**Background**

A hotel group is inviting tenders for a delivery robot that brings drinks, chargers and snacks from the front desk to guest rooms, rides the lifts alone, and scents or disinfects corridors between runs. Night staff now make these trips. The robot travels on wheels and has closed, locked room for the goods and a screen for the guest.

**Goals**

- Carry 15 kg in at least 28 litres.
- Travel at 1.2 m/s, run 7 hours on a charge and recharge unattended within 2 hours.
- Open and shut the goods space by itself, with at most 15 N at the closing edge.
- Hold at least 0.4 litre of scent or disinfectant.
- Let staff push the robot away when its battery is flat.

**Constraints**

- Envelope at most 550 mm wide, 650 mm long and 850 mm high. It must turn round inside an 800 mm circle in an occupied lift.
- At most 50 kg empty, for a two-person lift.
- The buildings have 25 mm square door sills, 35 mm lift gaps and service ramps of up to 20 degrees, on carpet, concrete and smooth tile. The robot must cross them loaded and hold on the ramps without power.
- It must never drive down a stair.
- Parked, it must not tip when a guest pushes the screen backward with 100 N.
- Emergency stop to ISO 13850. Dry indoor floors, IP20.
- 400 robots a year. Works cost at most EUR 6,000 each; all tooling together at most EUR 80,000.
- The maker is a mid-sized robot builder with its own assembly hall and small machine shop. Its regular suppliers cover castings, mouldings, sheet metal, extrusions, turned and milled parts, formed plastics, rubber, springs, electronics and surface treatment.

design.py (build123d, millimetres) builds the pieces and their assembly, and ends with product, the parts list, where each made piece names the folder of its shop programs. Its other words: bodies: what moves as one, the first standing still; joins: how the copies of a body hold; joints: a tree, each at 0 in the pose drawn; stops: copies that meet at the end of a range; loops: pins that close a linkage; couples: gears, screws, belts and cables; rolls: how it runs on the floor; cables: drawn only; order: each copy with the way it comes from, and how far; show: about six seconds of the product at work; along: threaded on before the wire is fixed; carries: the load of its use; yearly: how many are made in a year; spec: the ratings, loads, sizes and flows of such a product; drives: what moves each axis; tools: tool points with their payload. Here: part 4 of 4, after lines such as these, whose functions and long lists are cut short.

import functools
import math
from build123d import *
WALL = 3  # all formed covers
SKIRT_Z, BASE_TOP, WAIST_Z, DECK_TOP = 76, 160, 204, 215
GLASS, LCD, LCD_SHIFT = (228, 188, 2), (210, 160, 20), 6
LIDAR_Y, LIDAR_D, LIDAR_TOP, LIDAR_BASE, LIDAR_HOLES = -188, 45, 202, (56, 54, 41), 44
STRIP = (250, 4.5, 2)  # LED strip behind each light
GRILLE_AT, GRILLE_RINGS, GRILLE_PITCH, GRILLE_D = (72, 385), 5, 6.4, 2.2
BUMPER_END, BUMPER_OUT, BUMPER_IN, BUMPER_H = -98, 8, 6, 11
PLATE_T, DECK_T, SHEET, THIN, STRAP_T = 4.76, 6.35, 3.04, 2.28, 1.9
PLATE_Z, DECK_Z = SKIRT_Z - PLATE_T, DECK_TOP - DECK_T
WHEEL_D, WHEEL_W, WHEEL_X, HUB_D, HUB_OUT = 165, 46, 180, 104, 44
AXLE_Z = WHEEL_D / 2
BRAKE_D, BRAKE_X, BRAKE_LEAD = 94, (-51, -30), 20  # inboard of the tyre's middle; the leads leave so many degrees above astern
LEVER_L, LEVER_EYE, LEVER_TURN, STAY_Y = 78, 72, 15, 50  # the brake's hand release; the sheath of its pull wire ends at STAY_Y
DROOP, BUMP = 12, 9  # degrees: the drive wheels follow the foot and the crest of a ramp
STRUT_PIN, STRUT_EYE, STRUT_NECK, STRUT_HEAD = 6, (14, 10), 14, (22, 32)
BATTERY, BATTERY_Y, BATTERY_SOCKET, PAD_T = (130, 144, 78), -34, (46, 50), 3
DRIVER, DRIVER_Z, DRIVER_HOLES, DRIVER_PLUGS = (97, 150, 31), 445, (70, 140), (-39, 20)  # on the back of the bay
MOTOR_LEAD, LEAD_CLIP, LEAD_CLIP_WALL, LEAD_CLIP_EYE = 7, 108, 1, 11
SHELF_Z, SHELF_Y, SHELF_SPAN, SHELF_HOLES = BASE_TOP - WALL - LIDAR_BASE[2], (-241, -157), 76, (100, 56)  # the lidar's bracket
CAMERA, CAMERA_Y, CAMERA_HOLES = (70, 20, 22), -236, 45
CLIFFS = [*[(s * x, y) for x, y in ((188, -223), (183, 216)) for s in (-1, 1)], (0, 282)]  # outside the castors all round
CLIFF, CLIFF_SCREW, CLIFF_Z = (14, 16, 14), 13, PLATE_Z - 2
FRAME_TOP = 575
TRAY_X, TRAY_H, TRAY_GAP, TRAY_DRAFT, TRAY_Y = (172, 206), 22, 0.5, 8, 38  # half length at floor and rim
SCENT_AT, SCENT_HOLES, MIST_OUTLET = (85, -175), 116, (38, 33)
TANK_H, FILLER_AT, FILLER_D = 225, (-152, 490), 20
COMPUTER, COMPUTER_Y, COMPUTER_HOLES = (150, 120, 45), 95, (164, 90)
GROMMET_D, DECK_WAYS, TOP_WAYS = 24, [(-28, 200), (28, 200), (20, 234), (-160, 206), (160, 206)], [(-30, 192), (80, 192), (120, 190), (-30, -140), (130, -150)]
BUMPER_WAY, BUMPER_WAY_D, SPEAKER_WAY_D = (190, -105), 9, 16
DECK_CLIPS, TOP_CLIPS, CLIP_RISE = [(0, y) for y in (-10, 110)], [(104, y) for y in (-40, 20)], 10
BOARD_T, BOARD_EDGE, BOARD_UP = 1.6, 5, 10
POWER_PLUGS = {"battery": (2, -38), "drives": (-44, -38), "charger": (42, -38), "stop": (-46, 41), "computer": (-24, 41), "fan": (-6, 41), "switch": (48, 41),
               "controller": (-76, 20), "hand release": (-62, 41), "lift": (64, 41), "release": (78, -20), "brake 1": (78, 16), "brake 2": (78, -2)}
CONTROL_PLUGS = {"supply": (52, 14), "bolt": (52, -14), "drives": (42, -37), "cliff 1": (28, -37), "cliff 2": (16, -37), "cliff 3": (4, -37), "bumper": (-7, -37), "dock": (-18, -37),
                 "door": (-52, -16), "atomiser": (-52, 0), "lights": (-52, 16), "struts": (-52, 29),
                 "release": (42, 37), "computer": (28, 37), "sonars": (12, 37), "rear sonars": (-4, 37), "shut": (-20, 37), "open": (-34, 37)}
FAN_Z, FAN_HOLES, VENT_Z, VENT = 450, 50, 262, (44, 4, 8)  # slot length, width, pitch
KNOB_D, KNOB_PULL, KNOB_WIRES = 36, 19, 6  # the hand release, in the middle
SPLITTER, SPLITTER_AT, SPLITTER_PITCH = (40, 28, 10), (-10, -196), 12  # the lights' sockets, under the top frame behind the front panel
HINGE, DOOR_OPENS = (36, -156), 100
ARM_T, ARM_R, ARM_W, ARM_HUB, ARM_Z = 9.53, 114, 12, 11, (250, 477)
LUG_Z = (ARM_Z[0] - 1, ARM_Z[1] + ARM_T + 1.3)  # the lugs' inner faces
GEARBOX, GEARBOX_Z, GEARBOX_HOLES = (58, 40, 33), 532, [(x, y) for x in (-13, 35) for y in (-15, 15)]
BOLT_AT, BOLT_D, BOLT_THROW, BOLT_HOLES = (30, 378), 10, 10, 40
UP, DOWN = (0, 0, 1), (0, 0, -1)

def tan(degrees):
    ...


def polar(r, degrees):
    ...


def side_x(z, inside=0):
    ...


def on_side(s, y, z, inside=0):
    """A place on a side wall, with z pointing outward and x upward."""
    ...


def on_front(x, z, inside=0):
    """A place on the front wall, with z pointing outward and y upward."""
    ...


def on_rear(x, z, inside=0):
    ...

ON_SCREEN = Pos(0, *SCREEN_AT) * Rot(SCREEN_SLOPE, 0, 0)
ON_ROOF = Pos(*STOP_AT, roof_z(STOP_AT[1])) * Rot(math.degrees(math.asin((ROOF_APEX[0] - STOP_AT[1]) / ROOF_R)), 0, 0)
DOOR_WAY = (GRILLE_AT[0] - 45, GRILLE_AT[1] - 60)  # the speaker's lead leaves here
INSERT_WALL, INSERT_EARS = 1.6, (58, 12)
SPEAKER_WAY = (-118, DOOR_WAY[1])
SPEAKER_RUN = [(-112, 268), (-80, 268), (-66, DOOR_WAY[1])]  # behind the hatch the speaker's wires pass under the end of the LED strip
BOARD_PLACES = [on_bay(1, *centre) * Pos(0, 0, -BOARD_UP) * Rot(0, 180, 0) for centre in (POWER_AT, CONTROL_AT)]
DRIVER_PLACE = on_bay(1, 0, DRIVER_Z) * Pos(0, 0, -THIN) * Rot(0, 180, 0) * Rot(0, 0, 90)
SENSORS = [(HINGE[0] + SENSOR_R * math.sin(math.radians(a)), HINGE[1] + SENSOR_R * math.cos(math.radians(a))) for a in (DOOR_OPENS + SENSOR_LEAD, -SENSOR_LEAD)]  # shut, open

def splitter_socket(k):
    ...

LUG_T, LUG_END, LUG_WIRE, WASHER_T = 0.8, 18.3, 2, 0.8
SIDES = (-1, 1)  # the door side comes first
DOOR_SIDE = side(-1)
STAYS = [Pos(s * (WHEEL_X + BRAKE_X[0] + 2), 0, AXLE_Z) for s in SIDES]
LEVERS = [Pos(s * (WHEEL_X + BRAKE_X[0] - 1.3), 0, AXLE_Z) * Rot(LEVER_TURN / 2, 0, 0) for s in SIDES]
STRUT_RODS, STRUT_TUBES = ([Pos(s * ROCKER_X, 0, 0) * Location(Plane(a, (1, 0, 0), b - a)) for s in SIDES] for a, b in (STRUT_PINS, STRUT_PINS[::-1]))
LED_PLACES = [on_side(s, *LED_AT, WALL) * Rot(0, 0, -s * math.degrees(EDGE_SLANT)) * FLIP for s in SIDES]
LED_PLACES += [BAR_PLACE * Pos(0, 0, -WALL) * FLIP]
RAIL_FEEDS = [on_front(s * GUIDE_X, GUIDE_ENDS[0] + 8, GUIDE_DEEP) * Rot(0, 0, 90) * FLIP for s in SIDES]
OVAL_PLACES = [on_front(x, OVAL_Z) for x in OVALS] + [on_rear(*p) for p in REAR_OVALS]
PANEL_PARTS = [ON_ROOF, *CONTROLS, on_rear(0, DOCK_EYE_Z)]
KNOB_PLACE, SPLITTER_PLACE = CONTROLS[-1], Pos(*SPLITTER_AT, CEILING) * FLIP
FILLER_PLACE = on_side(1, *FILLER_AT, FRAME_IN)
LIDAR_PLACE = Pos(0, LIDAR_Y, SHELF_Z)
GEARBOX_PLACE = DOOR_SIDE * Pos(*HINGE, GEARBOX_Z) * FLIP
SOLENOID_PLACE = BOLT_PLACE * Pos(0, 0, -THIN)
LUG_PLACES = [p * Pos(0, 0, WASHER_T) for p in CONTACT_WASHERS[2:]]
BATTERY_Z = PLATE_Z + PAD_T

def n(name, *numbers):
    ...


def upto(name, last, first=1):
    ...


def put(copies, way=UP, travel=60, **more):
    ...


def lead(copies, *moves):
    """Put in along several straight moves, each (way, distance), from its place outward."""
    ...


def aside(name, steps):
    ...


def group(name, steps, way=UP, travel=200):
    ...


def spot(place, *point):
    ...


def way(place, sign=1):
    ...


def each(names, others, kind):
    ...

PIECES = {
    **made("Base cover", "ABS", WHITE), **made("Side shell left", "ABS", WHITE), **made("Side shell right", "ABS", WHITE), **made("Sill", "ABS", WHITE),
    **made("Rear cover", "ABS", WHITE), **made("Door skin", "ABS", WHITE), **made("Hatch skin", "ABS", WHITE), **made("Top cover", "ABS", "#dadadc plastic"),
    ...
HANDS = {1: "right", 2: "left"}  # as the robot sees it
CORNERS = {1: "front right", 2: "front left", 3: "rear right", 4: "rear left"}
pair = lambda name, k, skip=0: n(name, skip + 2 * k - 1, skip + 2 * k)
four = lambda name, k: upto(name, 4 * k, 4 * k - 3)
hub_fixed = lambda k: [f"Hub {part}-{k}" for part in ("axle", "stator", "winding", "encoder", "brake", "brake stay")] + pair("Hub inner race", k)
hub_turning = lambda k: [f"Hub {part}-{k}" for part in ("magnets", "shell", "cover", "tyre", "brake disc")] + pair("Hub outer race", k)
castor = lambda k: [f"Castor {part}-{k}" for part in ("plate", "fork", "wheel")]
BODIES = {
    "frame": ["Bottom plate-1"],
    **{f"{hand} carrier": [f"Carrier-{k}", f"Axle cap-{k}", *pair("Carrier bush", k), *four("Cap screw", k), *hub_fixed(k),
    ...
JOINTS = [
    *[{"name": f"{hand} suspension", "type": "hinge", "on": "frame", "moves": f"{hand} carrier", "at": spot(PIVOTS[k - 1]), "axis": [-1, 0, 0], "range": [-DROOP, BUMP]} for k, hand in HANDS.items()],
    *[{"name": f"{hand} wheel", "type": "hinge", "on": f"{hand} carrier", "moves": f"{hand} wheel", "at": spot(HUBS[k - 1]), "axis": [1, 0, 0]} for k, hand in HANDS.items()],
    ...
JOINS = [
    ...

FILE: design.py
    *each(upto("Rear nut", 2), "Rear rail-1", "press"), *each(upto("Rear nut", 6, 3) + upto("Computer nut", 4), "Top frame-1", "press"),
    *each(upto("Cable clip", 4), ["Deck-1"] * 2 + ["Top frame-1"] * 2, "glue"), *each(upto("Cable tie", 2), "Gooseneck-1", "tie"),
    ["Prop pad-1", "Roof prop-1", "glue"], ["Thin grommet-1", "Hatch frame-1", "press"],
    *each(upto("Hub axle", 2), upto("Axle cap", 2), "clamp"),
    ["Bumper carrier-1", "Bottom plate-1", "weld"],  # MIG stitches from below, between the tapped holes
    ["Bumper-1", "Bumper carrier-1", "glue"], ["Rim-1", "Bottom plate-1", "glue"], ["Battery pad-1", "Battery lid-1", "glue"],
    *each(upto("Fixing block", 6) + ["Base window-1", "Lidar plate-1"], "Base cover-1", "glue"),
    *each(upto("Insert", 8), upto("Fixing block", 8), "press"),  # their knurls are melted in
    *each(upto("Grommet", 10), ["Deck-1"] * 5 + ["Top frame-1"] * 5, "press"),
    *each(upto("Stud socket", 12), ["Top frame-1"] * 2 + ["Door frame-1"] * 4 + ["Hatch frame-1"] * 4 + ["Top frame-1"] * 2, "press"),
    *each(upto("Ball stud", 10) + upto("Roof ball", 2), upto("Stud socket", 12), "snap"),
    *each(upto("Board standoff", 10), "Rear wall-1", "press"),
    ["Spill tray-1", "Deck-1", "glue"], *each(n("Divider", *[1] * 4, *[2] * 4), upto("Shelf peg", 8), "rests"),
    *each(upto("Hinge bush", 2), "Hinge bracket-1", "press"),
    ["Gearbox shaft-1", "Slip clutch-1", "clamp"],
    *each(upto("Spring pin", 3), [*upto("Gooseneck", 2), "Slip clutch-1"], "press"), *each(upto("Spring pin", 4), "Hinge shaft-1", "press"),
    *each(["Door seal-1", *upto("Door buffer", 2)], "Door frame-1", "glue"), ["Small grommet-1", "Bottom plate-1", "press"],
    *each(["Door skin-1", "Door light-1", *upto("Door stud", 4), *upto("Keeper stud", 4)], "Door plate-1", "glue"),
    *each(["Hatch skin-1", "Door light-2", *upto("Hatch stud", 4)], "Door plate-2", "glue"),
    *each(upto("Speaker", 2), ["Door skin-1", "Hatch skin-1"], "glue"),
    *each(upto("LED module", 3) + upto("Rail strip", 2), [*upto("Door light", 2), "Light bar-1", *upto("Light guide", 2)], "glue"),
    *each([*upto("Light guide", 2), *upto("Oval insert", 4), "Display glass-1", *upto("Roof stud", 2)], "Top cover-1", "glue"), *each(n("Oval insert", 5, 6), "Rear cover-1", "glue"),
    *each(upto("Sonar", 4) + upto("Floor ranger", 2), n("Oval insert", 2, 3, 5, 6, 1, 4), "glue"),
    *each(upto("Ball stud", 10, 3), ["Side shell right-1"] * 4 + ["Side shell left-1"] * 4, "glue"),
    *each([*n("Fixing block", 7, 8), "Light bar-1", *upto("Ball stud", 2)], "Front panel-1", "glue"), *each(n("Fixing block", 7, 8), "Sill-1", "glue"),
]

OUT = {s: way(on_side(s, 0, 0)) for s in SIDES}
IN = {s: way(on_side(s, 0, 0), -1) for s in SIDES}
AHEAD, BEHIND_FRONT, ASTERN, BEFORE_REAR = way(on_front(0, 0)), way(on_front(0, 0), -1), way(on_rear(0, 0)), way(on_rear(0, 0), -1)
FORE, AFT, RIGHT, LEFT = (0, -1, 0), (0, 1, 0), (-1, 0, 0), (1, 0, 0)
ALONG_HINGE, AGAINST_HINGE = way(DOOR_SIDE), way(DOOR_SIDE, -1)
# Blocks and studs are located by the frame: they are fitted to it first and take adhesive, and the cover is set on them with shims in its seams.
ORDER = [
    {"put": ["Bottom plate-1"]},
    put("Bumper carrier-1", DOWN),
    put("Small grommet-1"),
    put(upto("Upright", 8), UP, 150), put(upto("Post screw", 8), DOWN),
    *[step for k, hand in HANDS.items() for step in group(f"{hand} suspension", [
        [f"Carrier-{k}"], put(f"Carrier bush-{2 * k - 1}", RIGHT), put(f"Carrier bush-{2 * k}", LEFT), put(f"Pivot block-{k}", DOWN), put(f"Pivot pin-{k}", LEFT, 100),
        *[put(f"Pivot {part}-{2 * k - j}", end) for j, end in enumerate((LEFT, RIGHT)) for part in ("washer", "screw")]], DOWN, 100)],
    put(upto("Block screw", 8), UP, 150), put(upto("Castor arm", 2), UP, 150), put(upto("Arm screw", 8), UP, 150),
    put(upto("Runner", 2), DOWN, 120), put(upto("Runner screw", 4), UP, 150),
    *[step for k in HANDS for step in (put([*hub_fixed(k), *hub_turning(k), f"Hub brake lever-{k}"], DOWN, 200), put(f"Axle cap-{k}", DOWN, 90), put(four("Cap screw", k), DOWN, 90))],
    *[step for k, hand in HANDS.items() for step in group(f"{hand} bridge", [[f"Castor bridge-{k}"], put(four("Castor nut", k))], UP, 150)],
    put(upto("Bridge screw", 8), UP, 150),
    *[step for k in CORNERS for step in (put(castor(k), DOWN, 120), put(four("Castor screw", k), DOWN, 110))],
    *[put([f"{part}-{k}" for part in ("Lower clevis", "Strut rod", "Strut tube", "Upper clevis")], UP, 150) for k in HANDS], put(upto("Clevis screw", 4), UP, 150),
    put("Battery strap-1", UP, 150), put(upto("Chassis screw", 4), UP, 150),
    *[step for k, hand in HANDS.items() for step in group(f"{hand} pillar", [
        [f"Contact pillar-{k}"], put(pair("Pillar nut", 3 - k), BEFORE_REAR), lead(f"Pillar nut-{k + 4}", (UP, 10), (FORE, 60)), lead(f"Pillar nut-{k + 6}", (DOWN, 10), (FORE, 60))], UP, 150)],
    put(upto("Cliff sensor", 5), DOWN, 90), put(upto("Sensor screw", 11, 7), DOWN, 90),
    *[step for k in range(1, 7) for step in group(f"block {k}", [[f"Fixing block-{k}"], put(f"Insert-{k}", DOWN)], UP, 150)],
    put(upto("Base screw", 8), DOWN, 90),
    *group("base cover", [["Base cover-1"], put("Base window-1", AHEAD), put("Lidar plate-1"), put("Dock receiver-1", ASTERN), put("Panel nut-7", BEFORE_REAR)]),
    *group("contacts", [["Contact pad-1"], put(upto("Contact sleeve", 8), ASTERN), put(upto("Charging contact", 2), ASTERN),
                        put(upto("Contact washer", 4), BEFORE_REAR), put(upto("Ring terminal", 2), BEFORE_REAR), put(upto("Contact screw", 4), BEFORE_REAR)], ASTERN, 60),
    put(upto("Contact washer", 8, 5), ASTERN), put(upto("Pad screw", 4), ASTERN),
    put("Rim-1", DOWN, 90), put("Bumper-1", FORE, 200),
    aside("lidar", [["Lidar bracket-1"], put(["Lidar base-1", "Lidar head-1"]), put("Depth camera-1", UP, 100), put(upto("Sensor screw", 6), DOWN)]),
    lead("@lidar", (DOWN, 20), (AFT, 5), (DOWN, 200)), put(upto("Chassis screw", 8, 5), DOWN, 90),
    put("Skid-1", DOWN, 90), put(upto("Skid screw", 4), DOWN, 90),
    *group("deck", [["Deck-1"], put(upto("Cable clip", 2) + upto("Post", 4), DOWN), put(upto("Grommet", 5) + upto("Deck screw", 4)), put(upto("Travel stop", 4), DOWN)]),
    put(upto("Deck screw", 12, 5) + upto("Clevis screw", 8, 5)),
    put("Battery-1", DOWN, 170), *group("battery lid", [["Battery lid-1"], put("Battery pad-1")], DOWN, 90), put(upto("Lid screw", 4), DOWN, 90),
    *group("hatch side", [
        ["Hatch frame-1"], lead(upto("Top nut", 12, 10), (DOWN, 10), (RIGHT, 80)), put("Thin grommet-1", IN[1]),
        put([*upto("Stud socket", 10, 7), *upto("Hatch stud", 4), "Filler-1"], OUT[1]), put([*upto("Hatch nut", 4), "Panel nut-8"], IN[1]),
        *group("hatch", [["Hatch skin-1"], put("Speaker-2", IN[1]), put("Door plate-2", IN[1]), put("Door light-2", IN[1]), put("LED module-2", IN[1])], OUT[1], 60)], UP, 100),
    put(n("Foot screw", 11, 12), UP, 400),
    put("Spill tray-1", RIGHT, 450),
    *group("front wall", [["Front wall-1"], lead(upto("Top nut", 3), (DOWN, 10), (FORE, 60)), put(upto("Guard nut", 4) + upto("Flap nut", 2) + upto("Peg nut", 8), FORE),
                          put(["Lower guard-1", "Upper guard-1", "Service flap-1"], AFT, 80),
                          put(upto("Guard screw", 4) + upto("Flap screw", 2), AFT, 80)], RIGHT, 450),
    *group("rear wall", [["Rear wall-1"], lead(upto("Top nut", 6, 4), (DOWN, 10), (AFT, 60)), put(upto("Peg nut", 16, 9), AFT),
                         put(upto("Board standoff", 10) + upto("Solenoid nut", 2) + upto("Driver nut", 6), FORE)], RIGHT, 450),
    *group("rear rail", [["Rear rail-1"], put(upto("Rear nut", 2), BEFORE_REAR)], UP, 400),
    put(upto("Foot screw", 8) + upto("Pillar screw", 2), UP, 400),
    put(["Power board-1", "Controller board-1", "Servo driver-1", *upto("Lead clip", 2)], AFT, 150), put(upto("Board screw", 10) + upto("Driver screw", 6), AFT, 150),
    put("Atomiser-1", UP, 400), put(upto("Atomiser screw", 2), UP, 400), put("Scent tank-1", UP, 400),
    put(n("Shelf peg", 1, 2, 5, 6), AFT), put(n("Shelf peg", 3, 4, 7, 8), FORE), lead(upto("Divider", 2), (UP, 5), (RIGHT, 450)),
    *group("door side", [
        ["Door frame-1"], lead(upto("Top nut", 9, 7), (DOWN, 10), (LEFT, 80)), put(["Door seal-1", *upto("Door buffer", 2), *upto("Bracket nut", 6, 3), *upto("Stud socket", 6, 3)], OUT[-1]),
        *group("door drive", [
            ["Hinge bracket-1"], put("Hinge bush-1", ALONG_HINGE), put("Hinge bush-2", AGAINST_HINGE), put(upto("Door switch", 2), ALONG_HINGE),
            put(upto("Switch nut", 2), ALONG_HINGE), put(upto("Gooseneck", 2), IN[-1], 150),
            *group("shaft", [["Hinge shaft-1"], put("Spring pin-4", FORE)], ALONG_HINGE), put("Slip clutch-1", ALONG_HINGE), put(upto("Spring pin", 3), FORE),
            {"put": upto("Cable tie", 2), "in_place": "tied"},
            *group("door motor", [["Motor bracket-1"], put(upto("Bracket nut", 2), IN[-1], 90),
                                  put(["Door gearbox-1", "Door motor-1", "Gearbox shaft-1"], ALONG_HINGE), put(upto("Gearbox screw", 4), AGAINST_HINGE)], ALONG_HINGE, 100)], IN[-1], 200),
        put(upto("Bracket screw", 6, 3), IN[-1], 170), put(upto("Bracket screw", 2), OUT[-1]),
        lead(upto("Open stop", 2), (IN[-1], 5), (ALONG_HINGE, 30), (IN[-1], 200)), put(upto("Open stop screw", 2), OUT[-1]),
        *group("door", [["Door plate-1"], put(upto("Door stud", 4) + upto("Keeper stud", 4), OUT[-1]), put("Door light-1", IN[-1]), put("LED module-1", IN[-1]),
                        *group("door skin", [["Door skin-1"], put("Speaker-1", IN[-1])], OUT[-1], 60), put("Keeper-1", IN[-1]), put(upto("Door nut", 8, 5), IN[-1])], OUT[-1], 100),
        put(upto("Door nut", 4), IN[-1], 160)], RIGHT, 250),
    put(n("Foot screw", 9, 10), UP, 400),
    put(["Bolt solenoid-1", "Bolt-1"], AFT, 150), put(upto("Solenoid screw", 2), AFT, 150),
    *group("top frame", [["Top frame-1"], put(upto("Computer nut", 4), DOWN), lead(upto("Rear nut", 6, 3), (BEFORE_REAR, 10), (FORE, 10), (DOWN, 60)),
                         put(["Roof prop-1", *upto("Grommet", 10, 6), *n("Cable clip", 3, 4), *n("Stud socket", 11, 12)], UP, 150), put("Prop screw-1", DOWN), put("Prop pad-1"),
                         put(upto("Stud socket", 2), AHEAD), put("Light splitter-1", DOWN), put(["Push button-1", "Release button-1", "Nozzle-1", "Key lock-1"], ASTERN),
                         put(upto("Grip post", 2), ASTERN), put(upto("Grip screw", 2), BEFORE_REAR),
                         put(["Release case-1", "Release knob-1"], ASTERN), lead(upto("Panel nut", 6, 2), (BEFORE_REAR, 50), (DOWN, 60))]),
    put(upto("Top screw", 12), UP, 150),
    put("Computer-1", UP, 150), put(upto("Computer screw", 4) + upto("Aerial", 2), UP, 150),
    *group("top cover", [
        ["Top cover-1"], *[step for k, hand in HANDS.items() for step in group(f"{hand} light", [[f"Light guide-{k}"], put(f"Rail strip-{k}", (0, 0.5, -0.866), 150)], (0, -0.5, 0.866), 100)],
        put(upto("Oval insert", 4), BEHIND_FRONT), put(upto("Sonar", 2) + upto("Floor ranger", 2), BEHIND_FRONT),
        put(["Display glass-1", "Display camera-1", "Display module-1"], way(ON_SCREEN), 100), put(["Stop switch-1", "Stop button-1"], way(ON_ROOF)), put("Panel nut-1", way(ON_ROOF, -1), 160),
        put(upto("Roof stud", 2), DOWN, 90), put(upto("Roof spacer", 2), DOWN, 90), put(upto("Roof ball", 2), DOWN)]),
    put(n("Rear screw", 5, 6), ASTERN),
    *[step for k, s in ((1, -1), (2, 1)) for step in (put(upto("Ball stud", 4 * k + 2, 4 * k - 1), OUT[s]), put(f"Side shell {HANDS[k]}-1", OUT[s], 100))],
    put(upto("Ball stud", 2), AHEAD),
    *[step for k in (1, 2) for step in group(f"hook {k}", [[f"Fixing block-{k + 6}"], put(f"Insert-{k + 6}", DOWN), put(f"Panel screw-{k}", DOWN)], UP, 60)],
    put("Sill-1", AHEAD),
    *group("front", [["Front panel-1"], put("Light bar-1", AHEAD), put("LED module-3", BEHIND_FRONT)], AHEAD, 100),
    *group("rear cover", [["Rear cover-1"], put([*n("Oval insert", 5, 6), "Fan-1"], BEFORE_REAR),
                          put(n("Sonar", 3, 4), BEFORE_REAR), put(upto("Fan screw", 4), ASTERN), put(upto("Fan nut", 4), BEFORE_REAR)], ASTERN, 100),
    put(upto("Rear screw", 4), ASTERN),
    put("Grip bar-1", ASTERN), put(upto("Bar screw", 2), ASTERN),
]


def cable(d, *corners, finish="black rubber"):
    """Straight runs between corners, which are points of the frame or (body, point), rounded to four diameters where there is room."""
    bodies, spots = zip(*[p if isinstance(p[0], str) else ("frame", p) for p in corners])
    spots = [Vector(*p) for p in spots]
    legs = [b - a for a, b in zip(spots, spots[1:])]
    wanted = [0, *(max(0.5, 4 * d * tan(a.get_angle(b) / 2)) for a, b in zip(legs, legs[1:])), 0]
    room = [min(1, (leg.length - 0.4) / (a + b)) for leg, a, b in zip(legs, wanted, wanted[1:])]
    back = [w * min(room[max(k - 1, 0):k + 1]) for k, w in enumerate(wanted)]
    through = []
    for k, leg in enumerate(legs):
        ends = ((k, back[k]), (k + 1, -back[k + 1]))
        for j, along in ends[:1] if 0 < k < len(legs) - 1 and leg.length - back[k] - back[k + 1] < 1 else ends:
            through.append([bodies[j], [round(v, 2) for v in spots[j] + leg.normalized() * along], [round(v, 4) for v in leg.normalized()]])
    return {"d": d, "finish": finish, "through": through}


def power(name, out=16):
    return [spot(BOARD_PLACES[0], *POWER_PLUGS[name], BOARD_T + z) for z in (0, out)]


def control(name, out=16):
    return [spot(BOARD_PLACES[1], *CONTROL_PLUGS[name], BOARD_T + z) for z in (0, out)]


def rising(centre, angle, r, heights):
    """Upward through a grommet, at a place of its own on a ring."""
    return [tuple(Vector(*centre, z) + Vector(polar(r, angle))) for z in heights]


def deck_way(k, angle, r=6, under=26):
    return rising(DECK_WAYS[k], angle, r, (DECK_TOP - under, DECK_TOP + 14))


def top_way(k, angle, r=6, over=14):
    return rising(TOP_WAYS[k], angle, r, (FRAME_TOP - 22, FRAME_TOP + over))


def under_deck(k):
    """Five lanes through the clips, over the battery."""
    return [(4 * (k - 2), y, DECK_Z - CLIP_RISE) for y in (-60 + 4 * k, 150)]


def cliff_plug(k, x=0, z=125):
    return [(CLIFFS[k][0] + x, CLIFFS[k][1], h) for h in (CLIFF_Z + CLIFF[2], z)]


def from_brake(k, angle, *radii):
    return [(f"{HANDS[k]} carrier", (SIDES[k - 1] * (WHEEL_X + sum(BRAKE_X) / 2 - 2), y, AXLE_Z + z)) for y, z in (polar(r, angle) for r in (BRAKE_D / 2, *radii))]


def battery_loop(s):
    """Slack, so that the pack can be lowered and then unplugged."""
    x, y, top = s * BATTERY_SOCKET[0], BATTERY_Y + BATTERY_SOCKET[1], BATTERY_Z + BATTERY[2] + 8
    return [(s * 24, 60, top + 30), (s * 24, -84, top + 30), (s * 78, -84, top + 30), (s * 78, -34, top + 30), (x, y, top + 30), (x, y, top)]


def stop_loop(z):
    """Slack, so that the top cover can be lifted by a hand's length and then unplugged."""
    return [(-150, 186, z), (-150, 60, z), (-126, 60, z + 24), (-126, 150, z + 24)]


def over_bay(x):
    return [(x, y, FRAME_TOP + CLIP_RISE) for y in (160, -80)]


def on_door(y, z, inside):
    return ("door", spot(on_side(-1, y, z, inside)))


def on_hatch(y, z, inside):
    return spot(on_side(1, y, z, inside))


def port(x, s):
    """Into the computer's front (-1) or rear (1) face."""
    return [(x, COMPUTER_Y + s * (COMPUTER[1] / 2 + out), FRAME_TOP + 26) for out in (16, 0)]


def driver_plug(s, k, shift=0, out=26):
    """On the driver's lower (-1) or upper (1) edge."""
    return [spot(DRIVER_PLACE, s * (DRIVER[0] / 2 - 5), DRIVER_PLUGS[k] + shift, DRIVER[2] + z) for z in (out, 0)]


def side_way(s, angle, r=6.5, under=40):
    """Up from a rocker; the angle is that of the left side."""
    return deck_way(3 + (s > 0), angle if s > 0 else 180 - angle, r, under)


def release_wire(k, s):
    """From the knob to a brake's lever, in its sheath as far as the stay."""
    hand, x = HANDS[k], -s * KNOB_WIRES / 2
    return [("release knob", spot(KNOB_PLACE, x, 0, -32)), spot(KNOB_PLACE, x, 0, -70), (s * 140, 170, 500), (s * 140, 224, 450), (s * 150, 226, 290), *side_way(s, 135)[::-1],
            *[(f"{hand} carrier", spot(STAYS[k - 1], 0, y, LEVER_EYE)) for y in (STAY_Y + 50, STAY_Y - 10)], (f"{hand} brake lever", spot(LEVERS[k - 1], 0, 6, LEVER_EYE))]


def strut_lead(k, s, along=0):
    return [(f"{HANDS[k]} strut rod", spot(STRUT_RODS[k - 1], -s * (STRUT_HEAD[0] / 2 + out), 0, STRUT_NECK + 18 + along)) for out in (0, 18)]


def light_plug(k, wire=0, out=30):
    return [spot(SPLITTER_PLACE, *(v + wire for v in splitter_socket(k)), SPLITTER[2] + 8 + z) for z in (0, out)]


def speaker_tag(s):
    return *tuple(Vector(GRILLE_AT) + Vector(polar(18, 233 - 6 * s)))[:2], -3


def sonar_plug(k, x=0):
    return [spot(OVAL_PLACES[k], x, 0, -WALL - INSERT_WALL - z) for z in (7, 17)]


def gooseneck_run(out, d):
    """Down beside the hinge shaft, where the lead twists, and along the top of the lower arm."""
    arm = DOOR_SIDE * Pos(*HINGE, ARM_Z[0] + ARM_T + d / 2 + 0.2) * Rot(0, 0, 90 - DOOR_OPENS)
    run = [(34, -out), (ARM_R + out, -out), *[polar(ARM_R + out, a) for a in range(20, DOOR_OPENS + 1, 20)]]
    return [(-144, -184 - out, 440), (-152, -184 - out, 300), *[("door", spot(arm, *p, 0)) for p in run]]


LEAD_UP = LEAD_CLIP_WALL + MOTOR_LEAD / 2
ARM_TOP = ARM_Z[0] + ARM_T
RED = "red rubber"
TWIN = ((-1, "black rubber"), (1, RED))

# Rails
#   battery  25.9 V (29.4 full), 45 A, 40 A fuse on the power board; the dock's contacts charge it at 15 A through an ideal diode (0.6 W) and a 20 A fuse
#   drives   the battery behind relay K1 (35 A), whose coil runs through power button, stop button and hand release: servo driver (2 x 8 A rated, 2 x 16 A peak), door bridge;
#            a resistor fills their capacitors before K1 closes, and a 5 kW suppressor keeps them under 42 V
#   stop     one contact makes the servo driver brake at once (0.7 s from 1.2 m/s); the other drops K1, which a capacitor holds for 1.1 to 2.8 s; then the brakes fall in
#   logic    the battery behind the power button, 4 A at most, 5 A fuse: controller board, bolt, atomiser, lights, the struts' solenoids, door switches
#   release  the battery behind a 2 A fuse of its own, ahead of K1 and the power button: release button
#   12 V     5 A converter on the power board, 3.2 A at most: computer (which feeds display, lidar, depth camera and floor rangers), fan
#   ground   tied to the frame by a plated screw hole of each board
#   5 V      1 A converter for up to 42 V on the controller board: sonars, cliff sensors, dock receiver, and 3.3 V for its processor
# Loads and inputs, each with its cable below
#   hub motors and their encoders: servo driver, over CAN from the controller; it stops them when the controller falls silent; the release button frees them while it is held
#   brakes (0.5 A each to lift, 2 W to keep lifted): through diodes on the power board, from the servo driver's brake outputs or from the release button, which so works after a stop too
#   hand release: with a flat battery its knob, squeezed toward the grip bar, draws both brakes' levers, and springs home when let go;
#   its contact keeps K1 open meanwhile, and the controller then keeps the robot standing until it is switched off and on
#   struts: freed while the wheels turn or the release button is held; standing or without power they lock,
#   and except at sills and the ends of a ramp also as soon as the inertial sensor feels the nose rise
#   bumper: its closed contact feeds the servo driver's forward-limit input through the controller board's copper, so a touch or a broken lead stops all but backing away
#   door motor (0.6 A, 2.5 A stalled): H-bridge; bolt, atomiser, lights, struts: low-side switches; all on the controller board
#   door switches, the bolt's thrown contact, sonars, cliff sensors, bumper, dock receiver, dock voltage, release button: inputs of the controller board; battery gauge: CAN
#   it drives off only with the door shut, the bolt thrown and no charge flowing; it backs the last 100 mm onto the dock at 0.05 m/s
#   floor rangers see a stair 0.93 m ahead, and a stop takes 0.6 m with its delay; astern, or if they fail, it keeps to 0.25 m/s, which the cliff sensors stop in 30 mm
#   lidar, depth camera, floor rangers, display, loudspeakers: computer; stop button, power button, fan: power board
CABLES = [
    cable(7, *power("battery", 30), *deck_way(0, 270, 5, 32)[::-1], *battery_loop(-1), finish=RED),
    cable(3, *driver_plug(-1, 1, -11, 30)[::-1], *deck_way(0, 20, 5.5)[::-1], (24, 150, 184), *battery_loop(1)),
    cable(7, *power("drives", 52), *driver_plug(-1, 0, 6, 32), finish=RED),
    *[cable(3.5, *power("charger", 36 + 8 * k), *deck_way(0, 180 - 65 * k)[::-1], *[spot(LUG_PLACES[1 - k], LUG_END + x, 0, LUG_WIRE + z) for x, z in ((20, 28 + 6 * k), (20, 0), (0, 0))], finish=finish)
      for k, finish in enumerate((RED, "black rubber"))],
    *[cable(MOTOR_LEAD, *[spot(DRIVER_PLACE, 0, s * y, LEAD_UP) for y in (DRIVER[1] / 2, DECK_WAYS[4][0])], (s * DECK_WAYS[4][0], 201, 370), *side_way(s, 270, 5, 70)[::-1],
            (s * 140, 140, 146), *from_brake(k, BRAKE_LEAD, 84)[::-1])
      for k, s in ((1, -1), (2, 1))],  # the bow gives as the rocker swings
    *[cable(3, *power(f"brake {k}", 76 - 10 * k), (s * 138, 222, 262), *side_way(s, 195, under=26)[::-1], (s * 142, 120, 180), *from_brake(k, 2 * BRAKE_LEAD, 80)[::-1]) for k, s in ((1, -1), (2, 1))],
    cable(3, *power("lift", 40), *driver_plug(-1, 0, -10)),
    *[cable(4, *release_wire(k, s), finish="steel") for k, s in ((1, -1), (2, 1))],
    cable(2.5, *control("struts", 40), (120, 240, 330), (40, 244, 270), *deck_way(2, 320)[::-1], (76, 170, 176), *strut_lead(2, 1)[::-1]),
    cable(2.5, *strut_lead(2, 1, -8), ("left strut rod", (50, 110, 150)), ("right strut rod", (-50, 110, 150)), *strut_lead(1, -1, -8)[::-1]),
    cable(4, *control("drives", 46), *driver_plug(-1, 1, 6)),
    cable(4, *power("controller"), *control("supply")[::-1]),
    cable(3.5, spot(LIDAR_PLACE, -4, LIDAR_BASE[1] / 2, 22), *[(-4, y, z) for y, z in ((-146, 138), (-146, 90), (-118, 90), (-118, DECK_Z - CLIP_RISE))], under_deck(1)[1],
          *deck_way(1, 150), (22, 203, 420), *top_way(0, 0, over=26), *port(-20, 1)),
    cable(3.5, *[(CAMERA[0] / 2 + out, CAMERA_Y, SHELF_Z + 11) for out in (0, 16)], (46, -150, 127), (8, -146, 90), (0, -118, 90), (0, -118, DECK_Z - CLIP_RISE), under_deck(2)[1],
          *deck_way(1, 210), (18, 197, 420), *top_way(0, 300, over=26), *port(-28, 1)),
    *[cable(2.5, *cliff_plug(k), (s * 128, -100, 125), (s * 128, -66, 140), (s * 128, *under_deck(3 * k)[0][1:]), *under_deck(3 * k), *deck_way(1, 90 + 180 * k), *control(f"cliff {k + 1}", 36)[::-1])
      for k, s in enumerate(SIDES)],
    *[cable(2.5, *cliff_plug(k, 0, 180), (s * 140, 262, 180), (s * 18, 262, 180), (s * 18, 262, 104), *cliff_plug(4, 4 * s, 104)[::-1]) for k, s in ((2, -1), (3, 1))],
    cable(2.5, *cliff_plug(4, 0, 98), (8, 232, 104), *deck_way(2, 200), *control("cliff 3", 50)[::-1]),
    cable(2.5, *[spot(PANEL_PARTS[6], 0, 0, z) for z in (-20, -40)], *deck_way(2, 80, under=40), *control("dock", 50)[::-1]),
    cable(2.5, (side_x(SKIRT_Z) - BUMPER_IN, BUMPER_WAY[1], PLATE_Z - 5), (*BUMPER_WAY, PLATE_Z - 5), (*BUMPER_WAY, 120), (136, -84, 136), (136, -58, 156), (136, *under_deck(4)[0][1:]),
          *under_deck(4), *deck_way(1, 30), *control("bumper", 40)[::-1]),
    cable(4, *power("computer", 60), (-34, 226, 420), (-34, 192, 500), *top_way(0, 240, over=26), *port(-36, 1)),
    cable(3.5, *power("stop", 28), *top_way(0, 160, over=30), *stop_loop(604), *[spot(ON_ROOF, 0, 0, z) for z in (-52, -34)]),
    cable(2.5, *[spot(ON_ROOF, 4, 0, z) for z in (-34, -46)], *stop_loop(612)[::-1], *top_way(0, 0, 0, 38)[::-1], *driver_plug(1, 0, 0, 20)),
    cable(3, *power("switch"), *[spot(PANEL_PARTS[1], 0, 0, z) for z in (-40, -26)]),
    cable(2.5, *power("fan", 76), (-70, 244, 250), (-30, 246, 250), *[spot(on_rear(-20, FAN_Z - z, WALL + 8)) for z in (50, 30)]),  # its loop and that of the rear sonars' lead let the rear cover stand 250 off
    cable(3, *control("release", 58), (-40, 220, 470), *[spot(PANEL_PARTS[2], -3, 0, z) for z in (-42, -26)]),

    cable(3, *power("release"), *[spot(PANEL_PARTS[2], 3, 0, z) for z in (-42, -26)]),
    cable(2.5, *power("hand release", 40), *[spot(KNOB_PLACE, 0, -y, -26) for y in (24, 7.5)]),
    cable(4, *control("computer", 32), (0, 210, 480), *top_way(0, 80, over=26), *port(-10, 1)),
    cable(3.5, *control("bolt", 48), (-130, 212, BOLT_AT[1] - 9), *[spot(SOLENOID_PLACE, 0, -9, z) for z in (-56, -40)]),
    cable(3, *[spot(PANEL_PARTS[4], 0, 0, z) for z in (-32, -50)], (-172, 212, 440), *[spot(SOLENOID_PLACE, 0, 0, z) for z in (-62, -40)], finish="steel"),  # the key draws the bolt
    cable(5, *port(0, -1)[::-1], (44, 0, 600), (44, -90, 598), (-30, -90, 598), (-30, -40, 612), *[spot(ON_SCREEN, 0, LCD_SHIFT, -LCD[2] - z) for z in (22, 0)]),
    cable(3, *control("sonars", 28), *top_way(1, 0), *over_bay(110), (70, -124, 596), (-4, -124, 596), (10, -180, 598), *sonar_plug(2, 2)[::-1]),
    cable(3, *control("rear sonars", 54), (92, 220, 480), (122, 228, 480), *sonar_plug(5, -2)[::-1]),
    *[cable(2.5, *sonar_plug(k + 1, -x), *sonar_plug(k, x)[::-1]) for k, x in ((1, 2), (4, -2))],
    *[cable(3.5, *sonar_plug(k), (s * 66, -190, 601), (s * 66, -130, 612), (s * 160, -110, 616), (s * 160, -10, 616), *port(s * 64, -1)) for k, s in ((0, -1), (3, 1))],
    cable(4, *control("door", 34), *top_way(1, 180), *over_bay(94), *top_way(3, 0)[::-1], *[spot(GEARBOX_PLACE, x, 0, -GEARBOX[2] / 2) for x in (116, 94.4)]),
    *[cable(2.5, *control(name, 20), *top_way(1, 240 + 60 * k), *over_bay(99 + 4 * k), *top_way(3, 290 - 60 * k, over=20)[::-1],
            *[spot(DOOR_SIDE, SENSORS[k][0] + x, SENSORS[k][1], LUG_Z[1] + SHEET + z) for x, z in ((100 + 30 * k, 32), (0, 32), (0, 22))])
      for k, name in enumerate(("shut", "open"))],
    cable(3, *control("atomiser", 28), *top_way(1, 120, over=20), *over_bay(114), *top_way(4, 130, 7)[::-1], *[(SCENT_AT[0] + x, SCENT_AT[1] + 25, DECK_TOP + 40) for x in (70, 50)]),
    cable(8, *[spot(Pos(*SCENT_AT, DECK_TOP), *MIST_OUTLET, z) for z in (76, 110)], *top_way(4, 0, 0, 30), *top_way(2, 0, 0, 30)[::-1],
          *[spot(PANEL_PARTS[3], 0, 0, z) for z in (-48, -24)], finish="clear"),  # mist hose
    cable(8, *[spot(FILLER_PLACE, 0, 0, z) for z in (-24, -40)], *[(*SCENT_AT, DECK_TOP + TANK_H + z) for z in (44, 12)], finish="clear"),  # filling hose
    cable(2.5, *control("lights", 22), *top_way(1, 60, over=24), *over_bay(146), *top_way(4, 300, 7)[::-1], *light_plug(4)[::-1]),
    *[cable(1.2, spot(RAIL_FEEDS[k], 0, 0.7 * s, 2), (side * 164, -190, 586 + s), (side * 164, -90, 582 + s), (side * 40, -104, 582 + s), *top_way(3, 170 + 170 * k + 7 * s, 7)[::-1],
            *light_plug(2 * k, s, 16)[::-1], finish=finish) for k, side in enumerate(SIDES) for s, finish in TWIN],
    *[cable(1.2, *light_plug(3, s, 150), spot(on_front(s, 394, 10)), spot(on_front(s, 520, WALL + 1.4)), spot(LED_PLACES[2], s, STRIP[1] / 2, 1.4), finish=finish)
      for s, finish in TWIN],  # it hangs in a loop, so that the front panel can be set down and then unplugged
    *[cable(1.2, *light_plug(5, s, 16), (160, -196 + s, 520), (166, -130 + s, 400),
            *[on_hatch(SPEAKER_WAY[0], SPEAKER_WAY[1] + 1.5 + 0.7 * s, inside) for inside in (40, 4.5)], spot(LED_PLACES[1], -70, s, 1.5), finish=finish) for s, finish in TWIN],
    *[cable(1.4, *port(50 + 2 * s, -1)[::-1], *top_way(4, 60 + 8 * s, 7)[::-1], *[on_hatch(SPEAKER_WAY[0] + s, SPEAKER_WAY[1] - 2, inside) for inside in (34, 4.5)],
            *[on_hatch(y + turn * s, z + s, 4.5) for (y, z), turn in zip(SPEAKER_RUN, (1, -1, -1))],
            *[on_hatch(DOOR_WAY[0], DOOR_WAY[1] + s, inside) for inside in (4.5, -3)], on_hatch(*speaker_tag(s)), finish=finish) for s, finish in TWIN],
    cable(3, *port(-40, -1)[::-1], *top_way(3, 110)[::-1], (-70, -200, 520), *gooseneck_run(2, 3),
          on_door(-46, ARM_TOP + 1.7, 12), on_door(-6, ARM_TOP + 1.7, 12), on_door(*DOOR_WAY, 18), on_door(*DOOR_WAY, -3), on_door(*speaker_tag(0))),
    *[cable(1.2, *light_plug(1, s, 60), *gooseneck_run(0.7 * s - 2, 1.2),
            on_door(-53 + 0.7 * s, ARM_TOP + 2 + 0.7 * s, 4), ("door", spot(LED_PLACES[0], s - 92, 0, 1)), finish=finish) for s, finish in TWIN],
]

product = {
    "name": "Hotel delivery robot",
    "yearly": 400,
    "pieces": PIECES,
    "bodies": BODIES,
    "joins": JOINS,
    "joints": JOINTS,
    "loops": [{"between": [f"{hand} strut rod", f"{hand} carrier"], "at": spot(STRUT_RODS[k - 1]), "axis": [1, 0, 0]} for k, hand in HANDS.items()],
    "couples": [{"follows": f"{hand} brake release", "drive": "hand release", "ratio": LEVER_TURN / KNOB_PULL, "cable": True} for k, hand in HANDS.items()],
    "stops": [{"joint": f"{hand} suspension", "at": end, "between": [f"Castor arm-{k}", stop]} for k, hand in HANDS.items() for end, stop in zip((BUMP, -DROOP), pair("Travel stop", k))],
    # A 20 degree ramp with 15 kg asks 8.3 N m of each wheel, and a grip of 0.7 uphill and 0.8 downhill, as on carpet or dry concrete; at 0.6 it holds on 15 degrees.
    # Each brake holds 10 N m. 1.2 m/s is 139 rpm. It takes a 25 mm sill at 0.4 m/s.
    "drives": [
        *[{"joint": f"{hand} wheel", "by": [f"Hub stator-{k}", f"Hub magnets-{k}"], "rated": 8, "peak": 16, "speed": 1200, "brake": True} for k, hand in HANDS.items()],
        {"joint": "door", "by": ["Door gearbox-1", "Gearbox shaft-1"], "rated": 3, "peak": 3, "speed": 48, "brake": False},  # the clutch slips above this
        {"joint": "bolt", "by": ["Bolt solenoid-1", "Bolt-1"], "rated": 5, "peak": 8, "speed": 100},  # it only draws the bolt; the unit's own spring throws it
        {"joint": "lidar", "by": ["Lidar base-1", "Lidar head-1"], "rated": 0.005, "peak": 0.01, "speed": 3600},
    ],
    "tools": [{"on": "Spill tray-1", "at": [0, TRAY_Y, DECK_TOP + 100], "payload_kg": 15}],
    "carries": [{"on": ["Spill tray-1"], "newtons": 150}, *[{"on": [shelf], "newtons": 50} for shelf in upto("Divider", 2)]],
    "rolls": {"along": [0, -1, 0], "wheels": [[f"{hand} wheel", f"Hub tyre-{k}"] for k, hand in HANDS.items()] + [[f"{corner} roll", f"Castor wheel-{k}"] for k, corner in CORNERS.items()]},
    "cables": CABLES,
    "order": ORDER,
    "show": [
        {"move": {"roll": 400, "lidar": 720}, "seconds": 1.3},
        {"move": {"bolt": BOLT_THROW}, "seconds": 0.2},
        {"move": {"door": DOOR_OPENS, "lidar": 1800}, "seconds": 2.1},
        {"light": True, "seconds": 0.4},
        {"move": {"door": 0, "lidar": 2880}, "seconds": 2.1},
        {"move": {"bolt": 0}, "seconds": 0.2},
        {"move": {"roll": 0, "lidar": 3600}, "seconds": 1.3},
    ],
    # For dry floors indoors: the base is open underneath, round the wheels.
    "spec": {"size": [477, 576, 730], "grams": 40000, "volts": 25.9, "watts": 74, "ip": 20, "run_hours": 7,
             "flows": [{"of": "air", "bar": 0.001, "in": spot(Pos(*SCENT_AT, DECK_TOP), *MIST_OUTLET, 72), "out": spot(PANEL_PARTS[3], 0, 0, 2), "bore": 4}]},  # it carries the mist
}
